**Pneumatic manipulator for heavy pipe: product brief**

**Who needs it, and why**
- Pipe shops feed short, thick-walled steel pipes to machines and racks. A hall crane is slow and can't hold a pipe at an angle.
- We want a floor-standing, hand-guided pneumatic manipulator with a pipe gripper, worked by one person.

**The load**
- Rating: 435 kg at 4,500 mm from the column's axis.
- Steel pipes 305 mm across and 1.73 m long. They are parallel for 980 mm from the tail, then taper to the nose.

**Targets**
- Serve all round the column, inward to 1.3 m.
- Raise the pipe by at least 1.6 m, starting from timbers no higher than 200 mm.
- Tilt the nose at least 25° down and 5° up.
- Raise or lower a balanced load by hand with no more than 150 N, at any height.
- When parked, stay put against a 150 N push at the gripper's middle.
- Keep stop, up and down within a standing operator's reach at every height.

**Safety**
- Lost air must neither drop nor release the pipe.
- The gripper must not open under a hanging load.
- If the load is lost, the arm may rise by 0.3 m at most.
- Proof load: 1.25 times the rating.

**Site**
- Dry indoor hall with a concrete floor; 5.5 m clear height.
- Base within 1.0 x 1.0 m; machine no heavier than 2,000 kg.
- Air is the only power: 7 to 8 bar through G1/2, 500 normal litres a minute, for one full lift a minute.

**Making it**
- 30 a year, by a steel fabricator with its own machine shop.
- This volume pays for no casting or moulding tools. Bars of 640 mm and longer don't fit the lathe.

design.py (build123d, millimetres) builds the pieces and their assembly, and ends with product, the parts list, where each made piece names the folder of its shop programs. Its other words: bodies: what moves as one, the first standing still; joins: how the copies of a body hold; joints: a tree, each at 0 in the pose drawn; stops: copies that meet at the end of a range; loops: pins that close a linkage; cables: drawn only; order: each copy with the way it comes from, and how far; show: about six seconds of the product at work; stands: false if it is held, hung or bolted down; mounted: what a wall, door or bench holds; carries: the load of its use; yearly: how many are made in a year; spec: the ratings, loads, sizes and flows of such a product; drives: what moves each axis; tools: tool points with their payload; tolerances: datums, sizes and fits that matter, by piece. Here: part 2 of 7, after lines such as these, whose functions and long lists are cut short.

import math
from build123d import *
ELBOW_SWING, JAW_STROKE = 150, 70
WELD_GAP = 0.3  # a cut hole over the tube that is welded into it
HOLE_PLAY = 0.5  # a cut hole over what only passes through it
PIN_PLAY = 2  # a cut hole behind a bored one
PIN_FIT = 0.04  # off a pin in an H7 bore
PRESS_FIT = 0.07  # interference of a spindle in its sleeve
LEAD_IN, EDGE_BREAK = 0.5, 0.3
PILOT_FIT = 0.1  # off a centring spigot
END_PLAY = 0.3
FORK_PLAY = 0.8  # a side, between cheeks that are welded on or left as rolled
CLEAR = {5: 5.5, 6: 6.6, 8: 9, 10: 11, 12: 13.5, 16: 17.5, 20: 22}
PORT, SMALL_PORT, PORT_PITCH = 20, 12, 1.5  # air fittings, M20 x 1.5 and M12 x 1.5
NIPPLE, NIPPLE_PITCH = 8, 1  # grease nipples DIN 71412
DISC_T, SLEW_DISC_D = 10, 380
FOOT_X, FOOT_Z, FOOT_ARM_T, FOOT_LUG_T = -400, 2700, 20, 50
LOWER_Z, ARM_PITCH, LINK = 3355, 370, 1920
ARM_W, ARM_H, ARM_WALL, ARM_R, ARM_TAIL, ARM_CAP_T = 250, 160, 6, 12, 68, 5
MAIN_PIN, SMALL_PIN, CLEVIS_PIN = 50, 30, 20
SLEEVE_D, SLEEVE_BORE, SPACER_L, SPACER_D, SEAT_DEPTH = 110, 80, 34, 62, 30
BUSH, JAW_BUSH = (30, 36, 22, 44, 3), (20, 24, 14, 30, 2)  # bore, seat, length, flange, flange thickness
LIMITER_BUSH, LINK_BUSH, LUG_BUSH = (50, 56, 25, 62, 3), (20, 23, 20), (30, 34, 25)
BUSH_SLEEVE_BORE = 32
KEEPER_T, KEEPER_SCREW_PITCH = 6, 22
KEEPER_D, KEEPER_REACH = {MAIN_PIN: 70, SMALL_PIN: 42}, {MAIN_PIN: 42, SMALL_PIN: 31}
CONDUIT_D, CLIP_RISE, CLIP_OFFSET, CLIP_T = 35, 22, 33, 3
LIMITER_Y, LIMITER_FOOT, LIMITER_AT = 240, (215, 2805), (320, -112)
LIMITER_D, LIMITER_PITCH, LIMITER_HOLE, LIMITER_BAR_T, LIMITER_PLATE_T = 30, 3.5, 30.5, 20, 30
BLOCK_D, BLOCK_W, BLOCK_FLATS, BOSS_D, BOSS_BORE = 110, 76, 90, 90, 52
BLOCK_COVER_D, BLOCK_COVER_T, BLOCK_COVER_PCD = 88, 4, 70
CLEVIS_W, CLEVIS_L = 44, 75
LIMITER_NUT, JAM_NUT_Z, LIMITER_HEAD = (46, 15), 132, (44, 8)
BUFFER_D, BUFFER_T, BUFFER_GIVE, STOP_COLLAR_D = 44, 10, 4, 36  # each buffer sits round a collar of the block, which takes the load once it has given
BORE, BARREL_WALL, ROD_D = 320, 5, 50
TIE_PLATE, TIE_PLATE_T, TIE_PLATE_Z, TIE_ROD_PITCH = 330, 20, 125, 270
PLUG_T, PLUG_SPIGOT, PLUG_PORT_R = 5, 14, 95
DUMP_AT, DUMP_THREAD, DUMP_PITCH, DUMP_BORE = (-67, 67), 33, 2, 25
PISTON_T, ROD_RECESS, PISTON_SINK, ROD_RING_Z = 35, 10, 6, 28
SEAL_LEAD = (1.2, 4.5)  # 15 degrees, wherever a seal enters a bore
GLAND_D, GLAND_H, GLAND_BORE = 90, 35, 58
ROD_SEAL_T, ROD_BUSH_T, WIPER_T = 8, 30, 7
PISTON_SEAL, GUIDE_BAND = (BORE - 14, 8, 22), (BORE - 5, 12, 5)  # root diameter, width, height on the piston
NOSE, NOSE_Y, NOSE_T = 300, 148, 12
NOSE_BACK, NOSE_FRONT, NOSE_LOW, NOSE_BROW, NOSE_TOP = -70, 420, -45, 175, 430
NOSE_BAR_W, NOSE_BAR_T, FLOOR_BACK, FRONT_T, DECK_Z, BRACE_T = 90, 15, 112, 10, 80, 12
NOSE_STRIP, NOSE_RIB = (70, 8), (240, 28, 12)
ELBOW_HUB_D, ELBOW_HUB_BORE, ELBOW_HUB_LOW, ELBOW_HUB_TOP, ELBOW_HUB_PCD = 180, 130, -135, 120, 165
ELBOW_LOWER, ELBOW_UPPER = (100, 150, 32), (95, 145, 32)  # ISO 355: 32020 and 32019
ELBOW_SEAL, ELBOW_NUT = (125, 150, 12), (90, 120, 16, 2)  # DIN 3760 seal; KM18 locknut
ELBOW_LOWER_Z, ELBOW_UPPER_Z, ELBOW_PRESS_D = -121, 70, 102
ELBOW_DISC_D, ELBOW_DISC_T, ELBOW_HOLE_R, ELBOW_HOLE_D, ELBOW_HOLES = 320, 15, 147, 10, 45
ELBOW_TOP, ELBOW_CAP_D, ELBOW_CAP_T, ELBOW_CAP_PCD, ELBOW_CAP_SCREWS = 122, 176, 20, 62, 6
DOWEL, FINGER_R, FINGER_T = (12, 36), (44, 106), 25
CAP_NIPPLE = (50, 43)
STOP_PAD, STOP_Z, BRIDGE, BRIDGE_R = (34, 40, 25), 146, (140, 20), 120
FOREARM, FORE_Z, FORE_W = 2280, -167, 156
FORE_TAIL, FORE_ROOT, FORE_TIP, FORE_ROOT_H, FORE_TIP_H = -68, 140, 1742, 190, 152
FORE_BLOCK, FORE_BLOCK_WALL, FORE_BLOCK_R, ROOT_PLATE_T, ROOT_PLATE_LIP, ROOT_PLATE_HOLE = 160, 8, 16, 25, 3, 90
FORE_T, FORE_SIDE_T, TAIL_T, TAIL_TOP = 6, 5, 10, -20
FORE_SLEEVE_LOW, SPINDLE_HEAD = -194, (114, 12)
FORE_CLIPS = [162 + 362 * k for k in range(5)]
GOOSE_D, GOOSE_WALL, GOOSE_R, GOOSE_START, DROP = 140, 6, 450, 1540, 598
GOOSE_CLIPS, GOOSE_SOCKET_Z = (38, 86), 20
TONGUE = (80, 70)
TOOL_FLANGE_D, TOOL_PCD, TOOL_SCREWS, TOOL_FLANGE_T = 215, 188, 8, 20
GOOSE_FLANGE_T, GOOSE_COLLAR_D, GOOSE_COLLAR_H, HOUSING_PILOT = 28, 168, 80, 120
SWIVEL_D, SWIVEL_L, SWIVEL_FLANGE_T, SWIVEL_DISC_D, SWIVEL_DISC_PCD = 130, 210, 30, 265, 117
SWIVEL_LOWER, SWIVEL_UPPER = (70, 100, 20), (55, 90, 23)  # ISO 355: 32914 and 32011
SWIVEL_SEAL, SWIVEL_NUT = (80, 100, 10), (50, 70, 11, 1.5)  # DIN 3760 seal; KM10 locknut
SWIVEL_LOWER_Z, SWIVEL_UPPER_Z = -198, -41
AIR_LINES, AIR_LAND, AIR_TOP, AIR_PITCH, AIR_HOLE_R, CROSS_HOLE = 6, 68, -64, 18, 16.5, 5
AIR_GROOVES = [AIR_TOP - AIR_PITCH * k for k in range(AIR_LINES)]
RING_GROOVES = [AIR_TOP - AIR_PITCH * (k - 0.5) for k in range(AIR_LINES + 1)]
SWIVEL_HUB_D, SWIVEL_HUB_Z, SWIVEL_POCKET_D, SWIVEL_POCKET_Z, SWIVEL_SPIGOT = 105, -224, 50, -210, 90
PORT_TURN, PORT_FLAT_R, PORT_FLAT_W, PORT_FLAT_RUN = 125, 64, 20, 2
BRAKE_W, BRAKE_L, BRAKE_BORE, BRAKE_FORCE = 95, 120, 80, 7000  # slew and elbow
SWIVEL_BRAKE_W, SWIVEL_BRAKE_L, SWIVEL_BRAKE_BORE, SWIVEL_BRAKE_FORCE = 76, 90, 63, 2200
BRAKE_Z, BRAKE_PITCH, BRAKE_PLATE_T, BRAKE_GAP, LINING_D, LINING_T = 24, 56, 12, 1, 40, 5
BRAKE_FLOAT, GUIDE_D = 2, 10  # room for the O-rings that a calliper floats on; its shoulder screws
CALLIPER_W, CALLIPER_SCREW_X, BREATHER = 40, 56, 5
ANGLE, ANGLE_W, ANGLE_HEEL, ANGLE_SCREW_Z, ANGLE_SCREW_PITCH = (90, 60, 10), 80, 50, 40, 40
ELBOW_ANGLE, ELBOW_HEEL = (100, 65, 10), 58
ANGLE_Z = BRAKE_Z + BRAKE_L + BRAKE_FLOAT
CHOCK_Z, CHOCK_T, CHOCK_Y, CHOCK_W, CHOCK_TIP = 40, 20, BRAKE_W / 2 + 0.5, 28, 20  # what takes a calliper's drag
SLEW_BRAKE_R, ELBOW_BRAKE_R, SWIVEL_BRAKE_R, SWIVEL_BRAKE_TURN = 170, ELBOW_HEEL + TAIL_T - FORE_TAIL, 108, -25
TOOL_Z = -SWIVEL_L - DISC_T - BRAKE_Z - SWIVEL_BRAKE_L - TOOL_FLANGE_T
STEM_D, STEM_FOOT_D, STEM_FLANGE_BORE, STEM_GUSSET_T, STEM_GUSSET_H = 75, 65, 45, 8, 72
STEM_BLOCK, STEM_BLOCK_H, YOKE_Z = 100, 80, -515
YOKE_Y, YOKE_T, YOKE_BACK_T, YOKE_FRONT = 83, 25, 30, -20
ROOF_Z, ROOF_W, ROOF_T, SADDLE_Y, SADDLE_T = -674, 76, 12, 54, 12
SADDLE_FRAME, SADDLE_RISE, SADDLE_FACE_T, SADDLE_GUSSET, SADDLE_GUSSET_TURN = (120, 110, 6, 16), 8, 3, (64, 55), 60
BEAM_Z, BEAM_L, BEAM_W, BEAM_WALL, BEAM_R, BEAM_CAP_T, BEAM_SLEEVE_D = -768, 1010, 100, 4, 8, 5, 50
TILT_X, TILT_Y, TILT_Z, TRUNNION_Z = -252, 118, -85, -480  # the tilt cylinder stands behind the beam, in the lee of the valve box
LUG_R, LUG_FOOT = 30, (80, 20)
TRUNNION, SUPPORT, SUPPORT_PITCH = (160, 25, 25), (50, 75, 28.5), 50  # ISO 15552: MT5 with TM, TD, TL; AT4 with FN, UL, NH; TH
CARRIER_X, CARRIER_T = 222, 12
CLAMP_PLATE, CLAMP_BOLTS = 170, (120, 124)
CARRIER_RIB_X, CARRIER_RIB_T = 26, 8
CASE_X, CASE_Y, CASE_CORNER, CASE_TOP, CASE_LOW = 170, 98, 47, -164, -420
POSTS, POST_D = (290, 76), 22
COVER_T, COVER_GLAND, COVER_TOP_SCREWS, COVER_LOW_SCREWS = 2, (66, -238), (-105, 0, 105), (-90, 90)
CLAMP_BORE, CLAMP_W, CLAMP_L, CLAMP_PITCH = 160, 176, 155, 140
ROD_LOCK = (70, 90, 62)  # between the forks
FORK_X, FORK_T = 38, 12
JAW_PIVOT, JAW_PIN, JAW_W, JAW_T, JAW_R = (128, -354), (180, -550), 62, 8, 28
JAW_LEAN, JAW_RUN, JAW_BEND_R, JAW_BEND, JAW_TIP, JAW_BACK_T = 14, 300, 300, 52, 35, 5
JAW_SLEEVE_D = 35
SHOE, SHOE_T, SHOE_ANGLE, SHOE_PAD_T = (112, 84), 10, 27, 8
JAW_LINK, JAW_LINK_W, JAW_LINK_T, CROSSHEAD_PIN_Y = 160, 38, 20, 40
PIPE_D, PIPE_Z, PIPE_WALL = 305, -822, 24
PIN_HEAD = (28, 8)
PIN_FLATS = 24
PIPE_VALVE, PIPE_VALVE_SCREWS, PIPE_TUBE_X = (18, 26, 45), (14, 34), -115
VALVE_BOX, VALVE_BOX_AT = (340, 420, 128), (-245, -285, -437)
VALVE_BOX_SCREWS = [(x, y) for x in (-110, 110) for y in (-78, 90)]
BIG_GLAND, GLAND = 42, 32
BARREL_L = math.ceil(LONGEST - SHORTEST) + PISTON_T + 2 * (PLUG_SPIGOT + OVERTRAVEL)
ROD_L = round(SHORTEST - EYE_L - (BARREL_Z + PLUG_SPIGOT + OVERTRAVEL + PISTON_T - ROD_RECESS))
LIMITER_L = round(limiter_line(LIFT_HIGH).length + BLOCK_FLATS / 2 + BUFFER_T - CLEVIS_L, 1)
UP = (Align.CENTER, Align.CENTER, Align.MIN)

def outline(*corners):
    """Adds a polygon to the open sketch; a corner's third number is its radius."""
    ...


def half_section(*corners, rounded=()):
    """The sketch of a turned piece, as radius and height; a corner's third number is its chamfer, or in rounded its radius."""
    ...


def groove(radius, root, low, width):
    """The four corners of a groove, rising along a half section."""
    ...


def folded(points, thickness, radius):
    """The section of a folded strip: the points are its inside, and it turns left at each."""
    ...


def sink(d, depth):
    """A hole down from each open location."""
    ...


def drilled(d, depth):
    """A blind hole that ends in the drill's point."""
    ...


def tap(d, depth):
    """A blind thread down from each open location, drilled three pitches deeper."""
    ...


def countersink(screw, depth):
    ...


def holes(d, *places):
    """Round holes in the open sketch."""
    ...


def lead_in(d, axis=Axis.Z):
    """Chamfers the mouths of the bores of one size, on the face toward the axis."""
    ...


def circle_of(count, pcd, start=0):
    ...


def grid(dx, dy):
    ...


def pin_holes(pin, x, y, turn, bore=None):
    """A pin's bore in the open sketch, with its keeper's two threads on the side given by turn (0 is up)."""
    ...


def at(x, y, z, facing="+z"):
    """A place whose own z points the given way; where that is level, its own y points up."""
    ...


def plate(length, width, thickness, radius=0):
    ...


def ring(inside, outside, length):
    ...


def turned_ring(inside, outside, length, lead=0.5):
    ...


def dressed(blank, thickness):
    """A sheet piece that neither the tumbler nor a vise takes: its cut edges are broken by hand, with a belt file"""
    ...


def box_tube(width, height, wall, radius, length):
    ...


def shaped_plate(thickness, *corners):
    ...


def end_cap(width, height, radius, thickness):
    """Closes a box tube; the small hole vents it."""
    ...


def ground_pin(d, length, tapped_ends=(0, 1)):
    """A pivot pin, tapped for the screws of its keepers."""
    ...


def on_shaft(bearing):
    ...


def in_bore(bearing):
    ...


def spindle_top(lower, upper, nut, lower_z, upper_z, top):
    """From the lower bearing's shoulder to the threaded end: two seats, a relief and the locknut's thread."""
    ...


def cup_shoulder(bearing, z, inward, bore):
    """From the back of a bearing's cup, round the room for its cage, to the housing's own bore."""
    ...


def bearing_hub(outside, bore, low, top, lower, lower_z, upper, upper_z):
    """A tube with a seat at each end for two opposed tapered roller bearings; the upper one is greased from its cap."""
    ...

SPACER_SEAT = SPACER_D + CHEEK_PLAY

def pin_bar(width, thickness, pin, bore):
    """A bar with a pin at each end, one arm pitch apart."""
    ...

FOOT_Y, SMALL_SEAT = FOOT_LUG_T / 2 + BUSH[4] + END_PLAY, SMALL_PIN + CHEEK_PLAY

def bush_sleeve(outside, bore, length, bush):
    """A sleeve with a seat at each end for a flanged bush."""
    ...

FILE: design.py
def keeper(pin):
    """Screwed to the pin's end and to the plate beside it: the pin can neither turn nor walk."""
    with BuildPart() as p:
        with BuildSketch():
            Circle(KEEPER_D[pin] / 2)
            with Locations((0, KEEPER_REACH[pin] - 6)):
                RectangleRounded(KEEPER_SCREW_PITCH + 18, 30, 5)
            holes(CLEAR[10], (0, 0))
            holes(CLEAR[6], *[(s * KEEPER_SCREW_PITCH / 2, KEEPER_REACH[pin]) for s in (-1, 1)])
        extrude(amount=KEEPER_T)
    return p.part


def make_main_keeper():
    return keeper(MAIN_PIN)


def make_small_keeper():
    return keeper(SMALL_PIN)


# ================================================================ stroke limiter
BOSS_L = LIMITER_Y - BLOCK_W / 2 - ARM_W / 2 - LIMITER_BUSH[4] - END_PLAY
JOURNAL_L = BOSS_L + 2 * (LIMITER_BUSH[4] + END_PLAY)
BLOCK_FACE = BLOCK_W / 2 - BLOCK_COVER_T
BLOCK_COVER_SCREWS = circle_of(4, BLOCK_COVER_PCD, 45)
BLOCK_FLAT_PLACES = [at(0, -BLOCK_FLATS / 2, 0, "-y"), at(0, BLOCK_FLATS / 2, 0, "+y")]
STOP_COLLAR_H = BUFFER_T - BUFFER_GIVE


def make_limiter_plate():
    """Carries the boss from the whole height of the arm's side; its front corner clears the tie link."""
    with BuildPart() as p:
        with BuildSketch():
            outline((-60, -60, 45), (60, -60, 45), (105, 50, 20), (105, 178, 10), (-48, 178, 10), (-100, 100, 10), (-100, 50, 20))
            holes(BOSS_D + WELD_GAP, (0, 0))
        extrude(amount=LIMITER_PLATE_T)
    return p.part


def make_limiter_boss():
    return bush_sleeve(BOSS_D, BOSS_BORE, BOSS_L, LIMITER_BUSH)


def limiter_blank():
    half, journal = BLOCK_W / 2, (LIMITER_BUSH[0] - PIN_FIT) / 2
    with BuildPart() as p:
        revolve(half_section((0, -half - JOURNAL_L), (journal, -half - JOURNAL_L, 1), (journal, -half), (BLOCK_D / 2, -half, 2), (BLOCK_D / 2, BLOCK_FACE, 2), (0, BLOCK_FACE)), Axis.Z)
        with Locations(at(0, 0, -half - JOURNAL_L, "-z")):
            tap(10, 22)
    return p.part


def make_limiter_block():
    """Turns in the lower arm's boss; the rod slides through it. Its flats carry the buffers, and its collars land on the stop nut and the head."""
    with BuildPart() as p:
        add(limiter_blank())
        with Locations(*[(0, s * (BLOCK_FLATS + BLOCK_D) / 2, 0) for s in (-1, 1)]):
            Box(BLOCK_D, BLOCK_D, BLOCK_W, mode=Mode.SUBTRACT)
        with Locations(*BLOCK_FLAT_PLACES):
            Cylinder(STOP_COLLAR_D / 2, STOP_COLLAR_H, align=UP)
        with Locations(at(0, BLOCK_D / 2, 0, "+y")):
            sink(LIMITER_HOLE, BLOCK_D)
        with Locations(*[(x, y, BLOCK_FACE) for x, y in BLOCK_COVER_SCREWS]):
            tap(6, 12)
    return p.part


def make_block_cover():
    with BuildPart() as p:
        with BuildSketch():
            Circle(BLOCK_COVER_D / 2)
            holes(CLEAR[6], *BLOCK_COVER_SCREWS)
        extrude(amount=BLOCK_COVER_T)
    return p.part


def make_block_washer():
    return ring(CLEAR[10], LIMITER_BUSH[3], KEEPER_T)


def make_limiter_rod():
    """Threaded M30 from its foot, for the nuts that set the lowest height."""
    with BuildPart() as p:
        revolve(half_section((0, 0), (LIMITER_D / 2, 0, 1.5), (LIMITER_D / 2, LIMITER_L, 1.5), (0, LIMITER_L)), Axis.Z)
        with Locations(at(0, 0, 0, "-z"), at(0, 0, LIMITER_L)):
            tap(16, 36)
    return p.part


def make_limiter_head():
    """A washer on the rod's end; it is the upper stop."""
    return turned_ring(CLEAR[16], *LIMITER_HEAD)


PIN_THREAD, PIN_END = 16, 24


def pin_blank(grip, eye):
    r, thread, shoulder = (CLEVIS_PIN - PIN_FIT) / 2, PIN_THREAD / 2, 1.5 - grip
    with BuildPart() as p:
        revolve(half_section((0, -grip - PIN_END), (thread, -grip - PIN_END, 1.5), (thread, shoulder - 3), (6.5, shoulder - 3), (6.5, shoulder), (r, shoulder, 0.5),
                             *groove(r, r - 0.3, -1.3, 1.3)[:3], (PIN_HEAD[0] / 2, 0), (PIN_HEAD[0] / 2, PIN_HEAD[1], 1), (0, PIN_HEAD[1])), Axis.Z)
        if eye:
            with Locations((0, 0, PIN_HEAD[1])):
                tap(8, 15)
    return p.part


def headed_pin(grip, eye):
    """A shoulder bolt, held by two flats while its nut draws it tight against the cheeks; eye: tapped for a ring handle."""
    with BuildPart() as p:
        add(pin_blank(grip, eye))
        with Locations(*[(s * (PIN_FLATS + PIN_HEAD[0]) / 2, 0, 0) for s in (-1, 1)]):
            Box(PIN_HEAD[0], PIN_HEAD[0], PIN_HEAD[1], align=UP, mode=Mode.SUBTRACT)
    return p.part


def make_clevis_pin():
    return headed_pin(CLEVIS_W, False)


# ================================================================ lift cylinder
def make_cylinder_foot():
    with BuildPart() as p:
        with BuildSketch():
            outline((-40, -40, 36), (40, -40, 36), (70, 85), (70, TIE_PLATE_Z), (-70, TIE_PLATE_Z), (-70, 85))
            holes(BUSH[1], (0, 0))
        extrude(amount=FOOT_LUG_T)
        lead_in(BUSH[1])
    return p.part


def tie_plate(centre):
    with BuildPart() as p:
        with BuildSketch():
            RectangleRounded(TIE_PLATE, TIE_PLATE, 20)
            holes(CLEAR[16], *grid(TIE_ROD_PITCH, TIE_ROD_PITCH))
            holes(40, (0, -PLUG_PORT_R))
            if centre:
                holes(centre, (0, 0))
                holes(30, (-PLUG_PORT_R, 0))
                holes(48, DUMP_AT)
        extrude(amount=TIE_PLATE_T)
    return p.part


def make_bottom_plate():
    return tie_plate(0)


def make_top_plate():
    return tie_plate(GLAND_D + HOLE_PLAY)


def make_barrel():
    """Honed tube, with a lead-in for the seals at each end."""
    r, (wide, long) = BORE / 2, SEAL_LEAD
    with BuildPart() as p:
        revolve(half_section((r + wide, 0), (r + BARREL_WALL, 0), (r + BARREL_WALL, BARREL_L), (r + wide, BARREL_L), (r, BARREL_L - long), (r, long)), Axis.Z)
    return p.part


PLUG_RING_Z, PLUG_RING_ROOT = -10, BORE / 2 - 2.4


def plug_rim():
    """The rim of an end plug: spigot with its O-ring groove, and the flange on the barrel's end."""
    spigot = (BORE - 2 * PILOT_FIT) / 2
    return ((spigot, -PLUG_SPIGOT, 1), *groove(spigot, PLUG_RING_ROOT, PLUG_RING_Z, 4), (spigot, 0), (BORE / 2 + BARREL_WALL, 0), (BORE / 2 + BARREL_WALL, PLUG_T, 0.5))


def make_bottom_plug():
    """The room above it is open to the air; the hole in its middle clears the piston's screw."""
    with BuildPart() as p:
        revolve(half_section((ROD_D / 2, -PLUG_SPIGOT), *plug_rim(), (ROD_D / 2, PLUG_T)), Axis.Z)
        with Locations((0, PLUG_PORT_R, PLUG_T)):
            sink(PORT, PLUG_T + PLUG_SPIGOT)
    return p.part


GLAND_TOP = PLUG_T + GLAND_H
GLAND_FLOOR = GLAND_TOP - WIPER_T - ROD_BUSH_T - ROD_SEAL_T


def make_top_plug():
    with BuildPart() as p:
        revolve(half_section((ROD_D / 2 + 1, -PLUG_SPIGOT), *plug_rim(), (GLAND_D / 2, PLUG_T), (GLAND_D / 2, GLAND_TOP, 2), (GLAND_BORE / 2, GLAND_TOP, 1),
                             (GLAND_BORE / 2, GLAND_FLOOR), (ROD_D / 2 + 1, GLAND_FLOOR)), Axis.Z)
        with Locations((0, -PLUG_PORT_R, PLUG_T)):
            sink(PORT, PLUG_T + PLUG_SPIGOT)
        with Locations((-PLUG_PORT_R, 0, PLUG_T)):
            sink(SMALL_PORT, PLUG_T + PLUG_SPIGOT)
        with Locations((*DUMP_AT, PLUG_T)):
            sink(DUMP_THREAD, PLUG_T + PLUG_SPIGOT)
    return p.part


ROD_RING_ROOT, ROD_RING_W = ROD_D / 2 + 2, 3.3


def make_piston():
    """An O-ring round the rod's end keeps the air from the screw's hole."""
    r, screw, seat, floor = BORE / 2 - 0.4, CLEAR[20] / 2, (ROD_D + PILOT_FIT) / 2, PISTON_T - ROD_RECESS
    with BuildPart() as p:
        revolve(half_section((19, 0), (r, 0, 1), *groove(r, GUIDE_BAND[0] / 2, GUIDE_BAND[2], GUIDE_BAND[1]), *groove(r, PISTON_SEAL[0] / 2, PISTON_SEAL[2], PISTON_SEAL[1]),
                             (r, PISTON_T, 1), (seat, PISTON_T, 0.5), *groove(seat, ROD_RING_ROOT, ROD_RING_Z, ROD_RING_W)[::-1], (seat, floor), (screw, floor),
                             (screw, PISTON_SINK), (19, PISTON_SINK)), Axis.Z)
    return p.part


def make_piston_rod():
    with BuildPart() as p:
        revolve(half_section((0, 0), (ROD_D / 2, 0, 1.5), (ROD_D / 2, ROD_L, 1.5), (0, ROD_L)), Axis.Z)
        with Locations(at(0, 0, 0, "-z")):
            tap(20, 40)
        with Locations(at(0, 0, ROD_L)):
            tap(24, 44)
    return p.part


# ================================================================ elbow bracket
BRACE_FROM, BRACE_TO = Vector(50, 310), Vector(335, 50)


def nose_side_blank():
    """The pins' spacers pass through it and bear in the nose bar."""
    with BuildPart() as p:
        with BuildSketch():
            outline((NOSE_BACK, NOSE_LOW, 25), (NOSE_FRONT, NOSE_LOW), (NOSE_FRONT, NOSE_BROW), (165, NOSE_TOP, 30), (NOSE_BACK, NOSE_TOP, 25))
            holes(SPACER_D + PIN_PLAY, (0, 0), (0, ARM_PITCH))
        extrude(amount=NOSE_T)
    return p.part


def make_nose_side():
    return dressed(nose_side_blank(), NOSE_T)


def make_nose_bar():
    return pin_bar(NOSE_BAR_W, NOSE_BAR_T, MAIN_PIN, SPACER_SEAT)


def make_nose_rib():
    """Stands on the nose bar, between the two pins' keepers."""
    length, height, thickness = NOSE_RIB
    return shaped_plate(thickness, (-length / 2, 0), (length / 2, 0), (length / 2, 8), (length / 2 - 20, height), (20 - length / 2, height), (-length / 2, 8))


def make_nose_brace():
    length = round((BRACE_TO - BRACE_FROM).length)
    return shaped_plate(BRACE_T, (0, 0), (length, 0), (length, 6), (length - 45, 22), (0, 22))


def nose_shelf(front):
    with BuildPart() as p:
        with BuildSketch():
            outline((FLOOR_BACK, -NOSE_Y), (front, -NOSE_Y), (front, NOSE_Y), (FLOOR_BACK, NOSE_Y))
            holes(ELBOW_HUB_D + WELD_GAP, (NOSE, 0))
        extrude(amount=NOSE_T)
    return p.part


def make_nose_floor():
    return dressed(nose_shelf(NOSE_FRONT), NOSE_T)


def make_nose_deck():
    """Holds the hub's upper end"""
    return nose_shelf(NOSE_FRONT - FRONT_T)


def make_nose_front():
    return plate(2 * NOSE_Y, NOSE_BROW - NOSE_LOW - NOSE_T, FRONT_T)


def make_nose_strip():
    """Stiffens the front's free edge."""
    return plate(2 * NOSE_Y, *NOSE_STRIP)


ELBOW_HUB_L = ELBOW_HUB_TOP - ELBOW_HUB_LOW


def make_elbow_hub():
    with BuildPart() as p:
        add(bearing_hub(ELBOW_HUB_D, ELBOW_HUB_BORE, 0, ELBOW_HUB_L, ELBOW_LOWER, ELBOW_LOWER_Z - ELBOW_HUB_LOW, ELBOW_UPPER, ELBOW_UPPER_Z - ELBOW_HUB_LOW))
        with Locations(at(0, 0, 0, "-z")), PolarLocations(ELBOW_HUB_PCD / 2, 6):
            tap(6, 14)
    return p.part


def make_elbow_disc():
    with BuildPart() as p:
        with BuildSketch():
            Circle(ELBOW_DISC_D / 2)
            holes(ELBOW_SEAL[0] + 15, (0, 0))
            holes(ELBOW_HOLE_D, *circle_of(ELBOW_HOLES, 2 * ELBOW_HOLE_R, 180 / ELBOW_HOLES))
        extrude(amount=ELBOW_DISC_T)
        with Locations((0, 0, ELBOW_DISC_T)), PolarLocations(ELBOW_HUB_PCD / 2, 6):
            countersink(6, ELBOW_DISC_T)
    return p.part


DOWELS = circle_of(2, ELBOW_CAP_PCD, 90)
STOP_TURN, STOP_FACE, STOP_TOP = 180 - ELBOW_SWING, FINGER_T / 2 + STOP_PAD[2], STOP_Z + STOP_PAD[1]


def make_elbow_cap():
    """Covers the bearing, and turns with the spindle on two dowels, whose holes are reamed through both. With the dowels drawn, it slides out from under the stop"""
    with BuildPart() as p:
        with BuildSketch():
            Circle(ELBOW_CAP_D / 2)
            holes(CLEAR[10], *circle_of(ELBOW_CAP_SCREWS, ELBOW_CAP_PCD))
            holes(DOWEL[0], *DOWELS)
            holes(NIPPLE, CAP_NIPPLE)
        extrude(amount=ELBOW_CAP_T)
    return p.part


def make_stop_finger():
    """Stands on the cap and ends the elbow's swing"""
    return plate(FINGER_R[1] - FINGER_R[0], STOP_TOP - ELBOW_TOP - ELBOW_CAP_T, FINGER_T)


def make_elbow_stop():
    """Measured from the elbow's axis; each slanted side lies along the finger at one end of the swing"""
    apex, slope = STOP_FACE / math.sin(math.radians(STOP_TURN)), math.tan(math.radians(STOP_TURN))
    return shaped_plate(STOP_PAD[1], (apex + 4, -4 * slope), (BRIDGE_R, (apex - BRIDGE_R) * slope), (BRIDGE_R, (BRIDGE_R - apex) * slope), (apex + 4, 4 * slope))


def make_stop_bridge():
    """Carries the stop from the deck"""
    return plate(BRIDGE[0], STOP_TOP - DECK_Z - NOSE_T, BRIDGE[1])


def make_elbow_spindle():
    """Pressed into the forearm's sleeve from below, on a seat that is a step larger than the bearing's; the forearm hangs on its head."""
    head, low = SPINDLE_HEAD[0] / 2, FORE_Z + FORE_SLEEVE_LOW + SPINDLE_HEAD[1]
    press, reamed = (ELBOW_PRESS_D + PRESS_FIT) / 2, DOWEL[1] - ELBOW_CAP_T + 4
    with BuildPart() as p:
        revolve(half_section((0, low - SPINDLE_HEAD[1]), (head, low - SPINDLE_HEAD[1], 0.5), (head, low), (press, low), (press, ELBOW_LOWER_Z - 10), (on_shaft(ELBOW_LOWER), ELBOW_LOWER_Z - 2),
                             *spindle_top(ELBOW_LOWER, ELBOW_UPPER, ELBOW_NUT, ELBOW_LOWER_Z, ELBOW_UPPER_Z, ELBOW_TOP)[1:], (0, ELBOW_TOP)), Axis.Z)
        with Locations((0, 0, ELBOW_TOP)), PolarLocations(ELBOW_CAP_PCD / 2, ELBOW_CAP_SCREWS):
            tap(10, 20)
        with Locations(*[(x, y, ELBOW_TOP) for x, y in DOWELS]):
            sink(DOWEL[0], reamed)
            drilled(DOWEL[0] - 0.5, reamed)
    return p.part


# ================================================================ forearm and gooseneck
FORE_L, FORE_BLOCK_Z = FORE_TIP - FORE_ROOT, FORE_BLOCK / 2 - FORE_ROOT_H


def make_forearm_sleeve():
    """The spindle's head lies flush in its lower end."""
    bore, recess, outside, length = ELBOW_PRESS_D / 2, (SPINDLE_HEAD[0] + HOLE_PLAY) / 2, ELBOW_SEAL[0] / 2, ELBOW_LOWER_Z - FORE_Z - FORE_SLEEVE_LOW
    with BuildPart() as p:
        revolve(half_section((recess, 0, 0.5), (outside, 0, 1), (outside, length, 1), (bore, length, 1), (bore, SPINDLE_HEAD[1], 1), (recess, SPINDLE_HEAD[1])), Axis.Z)
    return p.part


def make_forearm_block():
    """The hub block: it holds the sleeve, a step below the forearm's top, and so leaves room under the disc."""
    with BuildPart() as p:
        with BuildSketch(Plane.YZ.offset(FORE_TAIL)):
            RectangleRounded(FORE_BLOCK, FORE_BLOCK, FORE_BLOCK_R)
            RectangleRounded(FORE_BLOCK - 2 * FORE_BLOCK_WALL, FORE_BLOCK - 2 * FORE_BLOCK_WALL, FORE_BLOCK_R - FORE_BLOCK_WALL, mode=Mode.SUBTRACT)
        extrude(amount=FORE_ROOT - ROOT_PLATE_T - FORE_TAIL)
        with Locations((0, 0, FORE_BLOCK / 2)):
            sink(ELBOW_SEAL[0] + WELD_GAP, FORE_BLOCK)
    return p.part


def make_forearm_root():
    """Takes the box's moment over the step into the hub block."""
    with BuildPart() as p:
        with BuildSketch():
            with Locations((0, -FORE_ROOT_H / 2)):
                RectangleRounded(FORE_BLOCK + 2 * ROOT_PLATE_LIP, FORE_ROOT_H + 2 * ROOT_PLATE_LIP, 6)
            holes(ROOT_PLATE_HOLE, (0, FORE_BLOCK_Z))
        extrude(amount=ROOT_PLATE_T)
    return p.part


def make_forearm_top():
    with BuildPart() as p:
        with BuildSketch():
            Rectangle(FORE_L, FORE_W, align=(Align.MIN, Align.CENTER))
        extrude(amount=FORE_T)
    return p.part


def make_forearm_bottom():
    with BuildPart() as p:
        with BuildSketch():
            Rectangle(FORE_L + 0.3, FORE_W, align=(Align.MIN, Align.CENTER))
            holes(6, *[(x - FORE_ROOT, CLIP_OFFSET) for x in FORE_CLIPS])
        extrude(amount=FORE_T)
    return p.part


def make_forearm_side():
    return shaped_plate(FORE_SIDE_T, (FORE_ROOT, -FORE_T), (FORE_ROOT, FORE_T - FORE_ROOT_H), (FORE_TIP, FORE_T - FORE_TIP_H), (FORE_TIP, -FORE_T))


ELBOW_DISC_LOW = ELBOW_HUB_LOW - ELBOW_DISC_T - FORE_Z


def make_forearm_tail():
    """Closes the hub block and carries the brake."""
    half = FORE_BLOCK / 2
    with BuildPart() as p:
        with BuildSketch():
            outline((-half, -FORE_ROOT_H, FORE_BLOCK_R), (half, -FORE_ROOT_H, FORE_BLOCK_R), (half, TAIL_TOP, 3), (-half, TAIL_TOP, 3))
            holes(8, *[(s * ANGLE_SCREW_PITCH / 2, ELBOW_DISC_LOW - ANGLE_Z - ELBOW_ANGLE[2] + ANGLE_SCREW_Z) for s in (-1, 1)])
        extrude(amount=TAIL_T)
    return p.part


def make_elbow_chock():
    """Measured from the brake cylinder's axis; one on each side of it takes its drag into the forearm's tail."""
    return shaped_plate(CHOCK_T, (-ELBOW_HEEL, CHOCK_Y), (CHOCK_TIP, CHOCK_Y), (CHOCK_TIP, CHOCK_Y + CHOCK_W / 2, 5), (-ELBOW_HEEL, CHOCK_Y + CHOCK_W))


def make_forearm_tip():
    with BuildPart() as p:
        with BuildSketch():
            RectangleRounded(FORE_W, FORE_TIP_H, 4)
            holes(GOOSE_D + WELD_GAP, (0, 0))
        extrude(amount=FORE_T)
    return p.part


def make_tongue():
    return shaped_plate(FORE_T, (0, -TONGUE[1] / 2), (TONGUE[0], -TONGUE[1] / 2 + 10, 10), (TONGUE[0], TONGUE[1] / 2 - 10, 10), (0, TONGUE[1] / 2))


GOOSE_RUN = FOREARM - GOOSE_R - GOOSE_START
GOOSE_FALL = DROP - FORE_TIP_H / 2 - GOOSE_R - GOOSE_SOCKET_Z


def goose_clip(angle):
    """On the gooseneck's far side, so far round its bend; x runs along the tube."""
    return Pos(GOOSE_RUN, 0, -GOOSE_R) * Rot(0, angle, 0) * at(0, GOOSE_D / 2, GOOSE_R, "+y")


def make_gooseneck():
    with BuildPart() as p:
        with BuildLine(Plane.XZ):
            Line((0, 0), (GOOSE_RUN, 0))
            bend = JernArc((GOOSE_RUN, 0), (1, 0), GOOSE_R, -90)
            Line(bend @ 1, bend @ 1 + (0, -GOOSE_FALL))
        with BuildSketch(Plane.YZ):
            Circle(GOOSE_D / 2)
            Circle(GOOSE_D / 2 - GOOSE_WALL, mode=Mode.SUBTRACT)
        sweep()
        with Locations(*[goose_clip(a) * Pos(0, 0, 1) for a in GOOSE_CLIPS]):
            sink(6, 2 * GOOSE_WALL)
    return p.part


def make_gooseneck_flange():
    socket = (GOOSE_D + WELD_GAP) / 2
    with BuildPart() as p:
        revolve(half_section((HOUSING_PILOT / 2, 0, 1), (TOOL_FLANGE_D / 2, 0, 1), (TOOL_FLANGE_D / 2, GOOSE_FLANGE_T, 2), (GOOSE_COLLAR_D / 2, GOOSE_FLANGE_T),
                             (GOOSE_COLLAR_D / 2, GOOSE_COLLAR_H, 4), (socket, GOOSE_COLLAR_H, 1), (socket, GOOSE_SOCKET_Z), (HOUSING_PILOT / 2, GOOSE_SOCKET_Z)), Axis.Z)
        with Locations((0, 0, GOOSE_FLANGE_T)), PolarLocations(TOOL_PCD / 2, TOOL_SCREWS):
            sink(12, GOOSE_FLANGE_T)
    return p.part


# ================================================================ swivel
HOUSING_SCREWS, SWIVEL_DISC_SCREWS = circle_of(TOOL_SCREWS, TOOL_PCD, -PORT_TURN), circle_of(6, SWIVEL_DISC_PCD)
PORT_FLAT = at(PORT_FLAT_R, 0, (AIR_GROOVES[0] + AIR_GROOVES[-1]) / 2, "+x")
RING_ROOT = AIR_LAND / 2 + 2.4


def swivel_blank():
    pilot, land = (HOUSING_PILOT - PILOT_FIT) / 2, (AIR_LAND + 0.3) / 2
    cuts = sorted([(z - 2, RING_ROOT, 4) for z in RING_GROOVES] + [(z - 3, land + 3, 6) for z in AIR_GROOVES])
    upper, lower = cup_shoulder(SWIVEL_UPPER, SWIVEL_UPPER_Z, -1, 2 * land), cup_shoulder(SWIVEL_LOWER, SWIVEL_LOWER_Z + SWIVEL_LOWER[2], 1, 2 * land)
    bore = [*lower[:-1], (*lower[-1], LEAD_IN), *[c for z, root, width in cuts for c in groove(land, root, z, width)], *upper[::-1]]
    with BuildPart() as p:
        revolve(half_section((in_bore(SWIVEL_LOWER), -SWIVEL_L, 1), (SWIVEL_D / 2, -SWIVEL_L, 1), (SWIVEL_D / 2, -SWIVEL_FLANGE_T), (TOOL_FLANGE_D / 2, -SWIVEL_FLANGE_T, 2),
                             (TOOL_FLANGE_D / 2, 0, 1), (pilot, 0), (pilot, 5, 1), (in_bore(SWIVEL_UPPER), 5, 1), *bore[::-1]), Axis.Z)
    return p.part


def make_swivel_housing():
    """Each port on the flat feeds one groove of its bore, between two O-rings; all grooves lie here, so that the shaft keeps its whole section."""
    with BuildPart() as p:
        add(swivel_blank())
        with BuildSketch(Plane(PORT_FLAT)):
            SlotCenterToCenter(AIR_GROOVES[0] - AIR_GROOVES[-1] + 2 * PORT_FLAT_RUN, PORT_FLAT_W, rotation=90)
        extrude(amount=2, mode=Mode.SUBTRACT)
        with Locations(*HOUSING_SCREWS):
            sink(CLEAR[12], SWIVEL_FLANGE_T)
        with Locations(*[at(x, y, -SWIVEL_L, "-z") for x, y in SWIVEL_DISC_SCREWS]):
            tap(6, 14)
        with Locations(*[at(PORT_FLAT_R, 0, z, "+x") for z in AIR_GROOVES]):
            sink(SMALL_PORT, 14)
            drilled(SMALL_PORT - PORT_PITCH, 19)
            sink(CROSS_HOLE, PORT_FLAT_R)
    return p.part


def make_swivel_disc():
    """The lower cone and the seal pass through it, on the shaft."""
    with BuildPart() as p:
        add(ring(SWIVEL_SEAL[1] + 1, SWIVEL_DISC_D, DISC_T))
        with Locations((0, 0, DISC_T)), PolarLocations(SWIVEL_DISC_PCD / 2, 6):
            countersink(6, DISC_T)
    return p.part


HOSE_WINDOW_Z, HOSE_WINDOW_D = -294, 32
AIR_TURNS = [Rot(0, 0, a) for a in (30, 210, 150, 330, 90, 270)]  # the two lowest cross holes lie where the tilt's moment gives no stress

def make_swivel_shaft():
    """Six drillings lead to the pocket in its hub: supply, brake line, up, down, set down and no pipe. Each opens in a shallow recess, so that it passes the O-rings without cutting them."""
    land, foot, top, core = AIR_LAND / 2, TOOL_Z - 5, -3, SMALL_PORT - PORT_PITCH
    seats = spindle_top(SWIVEL_LOWER, SWIVEL_UPPER, SWIVEL_NUT, SWIVEL_LOWER_Z, SWIVEL_UPPER_Z, top)
    recesses = [c for z in AIR_GROOVES[::-1] for c in ((land, z - 5), (land - 0.5, z - 3), (land - 0.5, z + 3), (land, z + 5))]
    with BuildPart() as p:
        revolve(half_section((SWIVEL_POCKET_D / 2, foot, 1), ((SWIVEL_SPIGOT - PILOT_FIT) / 2, foot, 1), ((SWIVEL_SPIGOT - PILOT_FIT) / 2, TOOL_Z + TOOL_FLANGE_T),
                             (SWIVEL_HUB_D / 2, TOOL_Z + TOOL_FLANGE_T), (SWIVEL_HUB_D / 2, SWIVEL_HUB_Z, 2), (SWIVEL_SEAL[0] / 2, SWIVEL_HUB_Z), (SWIVEL_SEAL[0] / 2, SWIVEL_LOWER_Z, 1),
                             seats[0], seats[1], (land, seats[1][1]), *recesses, (land, seats[3][1] - SEAL_LEAD[1]), (land - SEAL_LEAD[0], seats[3][1]), *seats[4:],
                             (0, top), (0, SWIVEL_POCKET_Z), (SWIVEL_POCKET_D / 2, SWIVEL_POCKET_Z), rounded=[(*seats[0], 1), (SWIVEL_SEAL[0] / 2, SWIVEL_HUB_Z, 3)]), Axis.Z)
        for turn, z in zip(AIR_TURNS, AIR_GROOVES):
            with Locations(turn * at(AIR_HOLE_R, 0, SWIVEL_POCKET_Z, "-z")):
                sink(SMALL_PORT, 14)
                drilled(core, z - SWIVEL_POCKET_Z)
            with Locations(turn * at(land, 0, z, "+x")):
                sink(CROSS_HOLE, land - AIR_HOLE_R)
        with Locations(at(-SWIVEL_HUB_D / 2, 0, HOSE_WINDOW_Z, "-x")):
            sink(HOSE_WINDOW_D, SWIVEL_HUB_D / 2)
    return p.part


BRAKE_SCREWS = grid(BRAKE_PITCH, BRAKE_PITCH)


def make_swivel_flange():
    """Its top is the face that the gripper is screwed to; the lobe carries the swivel's brake."""
    with BuildPart() as p:
        with BuildSketch():
            Circle(TOOL_FLANGE_D / 2)
            with Locations((SWIVEL_BRAKE_R, 0)):
                RectangleRounded(SWIVEL_BRAKE_W + 4, SWIVEL_BRAKE_W + 4, 10)
            holes(SWIVEL_SPIGOT + 0.2, (0, 0))
            holes(12, *circle_of(TOOL_SCREWS, TOOL_PCD))
        extrude(amount=TOOL_FLANGE_T)
        with Locations(*[(SWIVEL_BRAKE_R + x, y, TOOL_FLANGE_T) for x, y in BRAKE_SCREWS]):
            countersink(8, TOOL_FLANGE_T)
    return p.part


# ================================================================ brakes
CALLIPER_SCREWS = [(CALLIPER_SCREW_X, s * 10) for s in (-1, 1)]
CALLIPER_TOP = BRAKE_Z - BRAKE_PLATE_T


def make_brake_plate():
    half = BRAKE_W / 2
    with BuildPart() as p:
        with BuildSketch():
            outline((-half, -half, 5), (CALLIPER_SCREW_X, -half, 5), (76, -CALLIPER_W / 2 - 2, 5), (76, CALLIPER_W / 2 + 2, 5), (CALLIPER_SCREW_X, half, 5), (-half, half, 5))
            holes(LINING_D + 4, (0, 0))
            holes(CLEAR[8], *BRAKE_SCREWS, *CALLIPER_SCREWS)
        extrude(amount=BRAKE_PLATE_T)
    return p.part


CALLIPER_X, CALLIPER_THROAT, CALLIPER_BACK = (-20, 75), 36, 23


def calliper_step(disc):
    return -disc - END_PLAY - LINING_T


def calliper(disc):
    """Reaches round the rim of a disc so thick, and carries the fixed lining."""
    low, step = -disc - CALLIPER_BACK, calliper_step(disc)
    with BuildPart() as p:
        with BuildSketch(Plane.XZ):
            outline((CALLIPER_X[0], low), (CALLIPER_X[1], low), (CALLIPER_X[1], CALLIPER_TOP), (CALLIPER_THROAT, CALLIPER_TOP), (CALLIPER_THROAT, step), (CALLIPER_X[0], step))
        extrude(amount=CALLIPER_W / 2, both=True)
        with Locations(*[(x, y, CALLIPER_TOP) for x, y in CALLIPER_SCREWS]):
            tap(8, 18)
    return p.part


def make_calliper():
    return calliper(DISC_T)


def make_elbow_calliper():
    return calliper(ELBOW_DISC_T)


def brake_angle(size, heel):
    """Measured from its heel; it runs along z, and its long leg takes the calliper's guides."""
    long, short, wall = size
    with BuildPart() as p:
        with BuildSketch():
            outline((0, 0), (long, 0), (long, wall), (wall, wall), (wall, short), (0, short))
        extrude(amount=ANGLE_W / 2, both=True)
        with Locations(*[at(heel + x, 0, z, "-y") for x, z in BRAKE_SCREWS]):
            sink(GUIDE_D + 0.2, wall)
        with Locations(at(heel, 0, 0, "-y")):
            sink(CLEAR[10], wall)
    return p.part


ANGLE_SCREWS = [at(ANGLE[2], ANGLE_SCREW_Z, s * ANGLE_SCREW_PITCH / 2, "+x") for s in (-1, 1)]


def make_brake_angle():
    with BuildPart() as p:
        add(brake_angle(ANGLE, ANGLE_HEEL))
        with Locations(*ANGLE_SCREWS):
            sink(CLEAR[10], ANGLE[2])
    return p.part


def make_elbow_angle():
    """Its short leg stands behind the brake cylinder, so nothing hangs below the brake."""
    with BuildPart() as p:
        add(brake_angle(ELBOW_ANGLE, ELBOW_HEEL))
        with Locations(*ANGLE_SCREWS):
            countersink(8, ELBOW_ANGLE[2])
    return p.part


# ================================================================ gripper neck, saddle, yoke and crossbeam
STEM_Z = TOOL_Z - TOOL_FLANGE_T


def make_stem_flange():
    bore = STEM_FLANGE_BORE / 2
    with BuildPart() as p:
        revolve(half_section((bore, 0), (TOOL_FLANGE_D / 2, 0, 2), (TOOL_FLANGE_D / 2, TOOL_FLANGE_T, 1), (SWIVEL_SPIGOT / 2, TOOL_FLANGE_T, 0.5),
                             (SWIVEL_SPIGOT / 2, TOOL_FLANGE_T - 6), (bore, TOOL_FLANGE_T - 6)), Axis.Z)
        with Locations((0, 0, TOOL_FLANGE_T)), PolarLocations(TOOL_PCD / 2, TOOL_SCREWS):
            sink(CLEAR[12], TOOL_FLANGE_T)
    return p.part


def make_stem():
    """Solid: above the block, each tilt of the rated load bends it with up to 2 kN m."""
    step, top = YOKE_Z - STEM_BLOCK_H / 2 - ROOF_Z, STEM_Z - ROOF_Z
    with BuildPart() as p:
        revolve(half_section((0, 0), (STEM_FOOT_D / 2, 0, 0.5), (STEM_FOOT_D / 2, step - 10), (STEM_D / 2, step - 5), (STEM_D / 2, top, 0.5), (0, top)), Axis.Z)
    return p.part


def make_stem_gusset():
    """Ends well short of the block's weld; the toe at its tip is ground smooth."""
    r = STEM_D / 2
    return shaped_plate(STEM_GUSSET_T, (r, 0), (r, -STEM_GUSSET_H), (r + 8, -STEM_GUSSET_H), (80, -12), (80, 0))


def make_stem_block():
    with BuildPart() as p:
        Box(STEM_BLOCK, STEM_BLOCK, STEM_BLOCK_H, align=UP)
        with Locations((0, 0, STEM_BLOCK_H)):
            sink(STEM_D + WELD_GAP, STEM_BLOCK_H)
    return p.part


def make_saddle_roof():
    return plate(ROOF_W, 2 * (SADDLE_Y + SADDLE_T), ROOF_T)


def make_saddle_gusset():
    r, (reach, height) = STEM_FOOT_D / 2, SADDLE_GUSSET
    return shaped_plate(STEM_GUSSET_T, (r, 0), (reach, 0), (reach, 4), (r + 4, height), (r, height))


def make_saddle_cheek():
    half, neck, roof = SADDLE_FRAME[0] / 2 + 4, ROOF_W / 2, ROOF_Z - ROOF_T - BEAM_Z
    low, top = [SADDLE_RISE + s * (SADDLE_FRAME[1] / 2 + 4) for s in (-1, 1)]
    with BuildPart() as p:
        with BuildSketch():
            outline((-half, low, 4), (half, low, 4), (half, top, 4), (neck, top), (neck, roof), (-neck, roof), (-neck, top), (-half, top, 4))
            pin_holes(SMALL_PIN, 0, 0, 0, SMALL_SEAT)
        extrude(amount=SADDLE_T)
        lead_in(SMALL_SEAT)
    return p.part


def make_saddle_frame():
    """Ribs the saddle's cheek."""
    width, height, wall, depth = SADDLE_FRAME
    return box_tube(width, height, wall, wall + 3, depth)


def make_saddle_face():
    """Lies in the front frame, and closes the pin's bore."""
    width, height, wall, _ = SADDLE_FRAME
    return plate(width - 2 * wall - WELD_GAP, height - 2 * wall - WELD_GAP, SADDLE_FACE_T, 3)


def make_tilt_pin():
    return ground_pin(SMALL_PIN, 2 * (SADDLE_Y + SADDLE_T), (1,))


YOKE_REAR = TILT_Y + YOKE_Y + YOKE_T


def make_yoke_back():
    """Takes the arms' moment in torsion"""
    return plate(YOKE_REAR - YOKE_FRONT, STEM_BLOCK_H, YOKE_BACK_T)


SUPPORT_SCREWS = [s * SUPPORT_PITCH / 2 for s in (-1, 1)]


def make_yoke_arm():
    """Measured from the tilt cylinder's trunnion; a trunnion support is screwed to its end"""
    end, root, half, drop = SUPPORT[0] / 2, -TILT_X - STEM_BLOCK / 2 - YOKE_BACK_T, STEM_BLOCK_H / 2, YOKE_Z - TRUNNION_Z
    with BuildPart() as p:
        with BuildSketch():
            outline((end, -half), (end + 45, -half), (root, drop - half), (root, drop + half), (end + 45, half), (end, half))
        extrude(amount=YOKE_T)
        with Locations(*[at(end, y, YOKE_T / 2, "-x") for y in SUPPORT_SCREWS]):
            tap(12, 26)
    return p.part


BOX_BRACKET, BOX_WINDOW, BOX_BRACKET_T, BOX_ARM_T, BOX_ARM_Z = (260, 220), (170, 130), 10, 15, -500


def make_box_bracket():
    """Measured from the middle of the valve box's back"""
    with BuildPart() as p:
        with BuildSketch():
            RectangleRounded(*BOX_BRACKET, 10)
            RectangleRounded(*BOX_WINDOW, 20, mode=Mode.SUBTRACT)
            holes(8, *VALVE_BOX_SCREWS)
        extrude(amount=BOX_BRACKET_T)
    return p.part


def make_box_arm():
    """Measured from the stem's axis; it carries the valve box's bracket from the yoke, over the tilted beam"""
    back, yoke = VALVE_BOX_AT[0] + BOX_BRACKET_T, TILT_Y - YOKE_Y - YOKE_T
    far, near = [VALVE_BOX_AT[1] + size[0] / 2 for size in (BOX_WINDOW, BOX_BRACKET)]
    return shaped_plate(BOX_ARM_T, (back, far), (back + 35, far, 20), (back + 80, yoke), (back + 25, yoke), (back, near))


def make_crossbeam():
    with BuildPart() as p:
        with BuildSketch(Plane.YZ):
            RectangleRounded(BEAM_W, BEAM_W, BEAM_R)
            RectangleRounded(BEAM_W - 2 * BEAM_WALL, BEAM_W - 2 * BEAM_WALL, BEAM_R - BEAM_WALL, mode=Mode.SUBTRACT)
        extrude(amount=BEAM_L / 2, both=True)
        with Locations(at(0, BEAM_W / 2, 0, "+y")):
            sink(BEAM_SLEEVE_D + WELD_GAP, BEAM_W)
    return p.part


def make_beam_cap():
    return end_cap(BEAM_W, BEAM_W, BEAM_R, BEAM_CAP_T)


BEAM_SLEEVE_Y = SADDLE_Y - BUSH[4] - END_PLAY


def make_beam_sleeve():
    return bush_sleeve(BEAM_SLEEVE_D, BUSH_SLEEVE_BORE, 2 * BEAM_SLEEVE_Y, BUSH)


def make_tilt_lug():
    """Measured from its pin; it stands behind the left carrier's web"""
    low, half = CASE_TOP + LUG_FOOT[1] - TILT_Z, LUG_FOOT[0] / 2 - 6
    with BuildPart() as p:
        with BuildSketch():
            outline((-half, low), (half, low), (LUG_R, 0), (-LUG_R, 0))
            Circle(LUG_R)
            holes(LUG_BUSH[1], (0, 0))
        extrude(amount=LUG_BUSH[2])
        lead_in(LUG_BUSH[1])
    return p.part


def make_lug_foot():
    """Lies on the left carrier's case, forked round its rib, and holds the lug out behind the beam"""
    half, slot, web, rib, end = LUG_FOOT[0] / 2, (CARRIER_RIB_T + HOLE_PLAY) / 2 + 4, CARRIER_T / 2, CLAMP_PLATE / 2 - CARRIER_T / 2, TILT_Y + LUG_BUSH[2] / 2 + 8
    return shaped_plate(LUG_FOOT[1], (-half, web), (-slot, web), (-slot, rib), (slot, rib), (slot, web), (half, web), (half, end, 6), (-half, end, 6))


# ================================================================ jaw carriers
def make_clamp_plate():
    """One above the beam, and one below it as the carrier's head."""
    with BuildPart() as p:
        with BuildSketch():
            RectangleRounded(CLAMP_PLATE, CLAMP_PLATE, 8)
            holes(CLEAR[12], *grid(*CLAMP_BOLTS))
        extrude(amount=CARRIER_T)
    return p.part


WEB_H = -CASE_TOP - BEAM_W / 2 - CARRIER_T


def make_carrier_web():
    return plate(CLAMP_PLATE, WEB_H, CARRIER_T)


def make_carrier_rib():
    return plate(CLAMP_PLATE / 2 - CARRIER_T, WEB_H, CARRIER_RIB_T)


def case_plate(screws, lower):
    with BuildPart() as p:
        with BuildSketch():
            Rectangle(2 * CASE_X, 2 * CASE_Y)
            chamfer(vertices(), CASE_CORNER)
            fillet(vertices(), 5)
            holes(CLEAR[12], *grid(*POSTS))
            if lower:
                RectangleRounded(ROD_LOCK[0] + 1, ROD_LOCK[1] + 1, 20, mode=Mode.SUBTRACT)
                holes(12, (PIPE_TUBE_X, 0))
                holes(CLEAR[12], *grid(CLAMP_PITCH, CLAMP_PITCH))
        extrude(amount=CARRIER_T)
        with Locations(*[at(x, y, CARRIER_T / 2, way) for x in screws for y, way in ((CASE_Y, "+y"), (-CASE_Y, "-y"))]):
            tap(5, 10)
    return p.part


def make_case_top():
    return case_plate(COVER_TOP_SCREWS, False)


def make_case_bottom():
    return case_plate(COVER_LOW_SCREWS, True)


POST_L = CASE_TOP - CASE_LOW - 2 * CARRIER_T
POST_STUD = CARRIER_T + 15


def make_case_post():
    """Carries the load from the case's bottom plate to its top plate"""
    r = POST_D / 2
    with BuildPart() as p:
        revolve(half_section((0, -POST_STUD), (6, -POST_STUD, 1.2), (6, 0), (r, 0, 0.5), (r, POST_L, 0.5), (6, POST_L), (6, POST_L + POST_STUD, 1.2), (0, POST_L + POST_STUD)), Axis.Z)
    return p.part


def make_jaw_fork():
    """A cradle under the case, with a jaw's pivot at each end."""
    y, z = JAW_PIVOT
    half = [(CASE_Y, CASE_LOW), (CASE_Y, z + 30, 28), (y + 32, z + 30, 28), (y + 42, CASE_LOW - 20, 15), (y, CASE_LOW - 62, 15)]
    with BuildPart() as p:
        with BuildSketch():
            outline(*half, *[(-c[0], *c[1:]) for c in half[::-1]])
            holes(CLEVIS_PIN, (y, z), (-y, z))
        extrude(amount=FORK_T)
        lead_in(CLEVIS_PIN)
    return p.part


def cover(gland):
    """Half of a carrier's case, notched for the jaw; gland: which side its conduit enters, or 0."""
    x, y, height = CASE_X, -CASE_Y, CASE_TOP - CASE_LOW
    with BuildPart() as p:
        extrude(folded([(-x, -0.5), (-x, y + CASE_CORNER), (CASE_CORNER - x, y), (x - CASE_CORNER, y), (x, y + CASE_CORNER), (x, -0.5)], COVER_T, COVER_T), amount=height)
        with BuildSketch(Plane.XZ.offset(CASE_Y)):
            RectangleRounded(2 * (FORK_X + FORK_T + 3), 2 * (JAW_PIVOT[1] + 34 - CASE_LOW), 6)
            with Locations(*[(s, height - CARRIER_T / 2) for s in COVER_TOP_SCREWS], *[(s, CARRIER_T / 2) for s in COVER_LOW_SCREWS]):
                Circle(CLEAR[5] / 2)
            if gland:
                with Locations((gland * COVER_GLAND[0], COVER_GLAND[1] - CASE_LOW)):
                    Circle((GLAND + HOLE_PLAY) / 2)
        extrude(amount=COVER_T, mode=Mode.SUBTRACT)
    return p.part


def make_left_cover():
    return dressed(cover(1), COVER_T)


def make_right_cover():
    return dressed(cover(-1), COVER_T)


def make_rear_cover():
    return dressed(cover(0), COVER_T)


# ================================================================ jaws
def heading(angle):
    """Down a jaw, leaning outward by the angle."""
    return Vector(math.sin(math.radians(angle)), -math.cos(math.radians(angle)))


JAW_NECK = Vector(JAW_PIVOT) + heading(JAW_LEAN + 90) * JAW_R
JAW_KNEE = JAW_NECK + heading(JAW_LEAN) * (JAW_RUN + JAW_BEND_R * math.tan(math.radians(JAW_BEND / 2)))
JAW_TOE = JAW_KNEE + heading(JAW_LEAN - JAW_BEND) * (JAW_TIP + JAW_BEND_R * math.tan(math.radians(JAW_BEND / 2)))
SHOE_BACK = Vector(0, PIPE_Z) + heading(90 - SHOE_ANGLE) * (PIPE_D / 2 + SHOE_PAD_T + SHOE_T)


def make_jaw_side():
    heel, toe = SHOE_BACK - heading(-SHOE_ANGLE) * SHOE[1] / 2, SHOE_BACK + heading(-SHOE_ANGLE) * (JAW_TOE - SHOE_BACK).dot(heading(-SHOE_ANGLE))
    throat = Vector(JAW_PIVOT) - heading(JAW_LEAN + 90) * JAW_R
    with BuildPart() as p:
        with BuildSketch():
            outline((throat.X, throat.Y), (138, -555, 60), (180, -720, 150), (heel.X, heel.Y), (toe.X, toe.Y), (JAW_TOE.X, JAW_TOE.Y), (JAW_KNEE.X, JAW_KNEE.Y, JAW_BEND_R), (JAW_NECK.X, JAW_NECK.Y))
            with Locations(JAW_PIVOT):
                Circle(JAW_R)
            holes(JAW_SLEEVE_D + WELD_GAP, JAW_PIVOT)
            holes(CLEVIS_PIN, JAW_PIN)
        extrude(amount=JAW_T)
        lead_in(CLEVIS_PIN)
    return p.part


def jaw_back_blank():
    with BuildPart() as p:
        extrude(folded([JAW_TOE, JAW_KNEE, JAW_NECK], JAW_BACK_T, JAW_BEND_R), amount=JAW_W)
    return p.part


def make_jaw_back():
    return dressed(jaw_back_blank(), JAW_BACK_T)


JAW_SLEEVE_X = FORK_X - JAW_BUSH[4] - FORK_PLAY


def make_jaw_sleeve():
    return turned_ring(JAW_BUSH[1], JAW_SLEEVE_D, 2 * JAW_SLEEVE_X)


def shoe(thickness):
    with BuildPart() as p:
        with BuildSketch():
            Rectangle(*SHOE)
            chamfer(vertices(), 12)
        extrude(amount=thickness)
    return p.part


def make_jaw_shoe():
    return shoe(SHOE_T)


def make_jaw_pad():
    return shoe(SHOE_PAD_T)


def make_jaw_link():
    with BuildPart() as p:
        with BuildSketch():
            with Locations((JAW_LINK / 2, 0)):
                SlotCenterToCenter(JAW_LINK, JAW_LINK_W)
            holes(LINK_BUSH[1], (0, 0), (JAW_LINK, 0))
        extrude(amount=JAW_LINK_T)
        lead_in(LINK_BUSH[1])
    return p.part
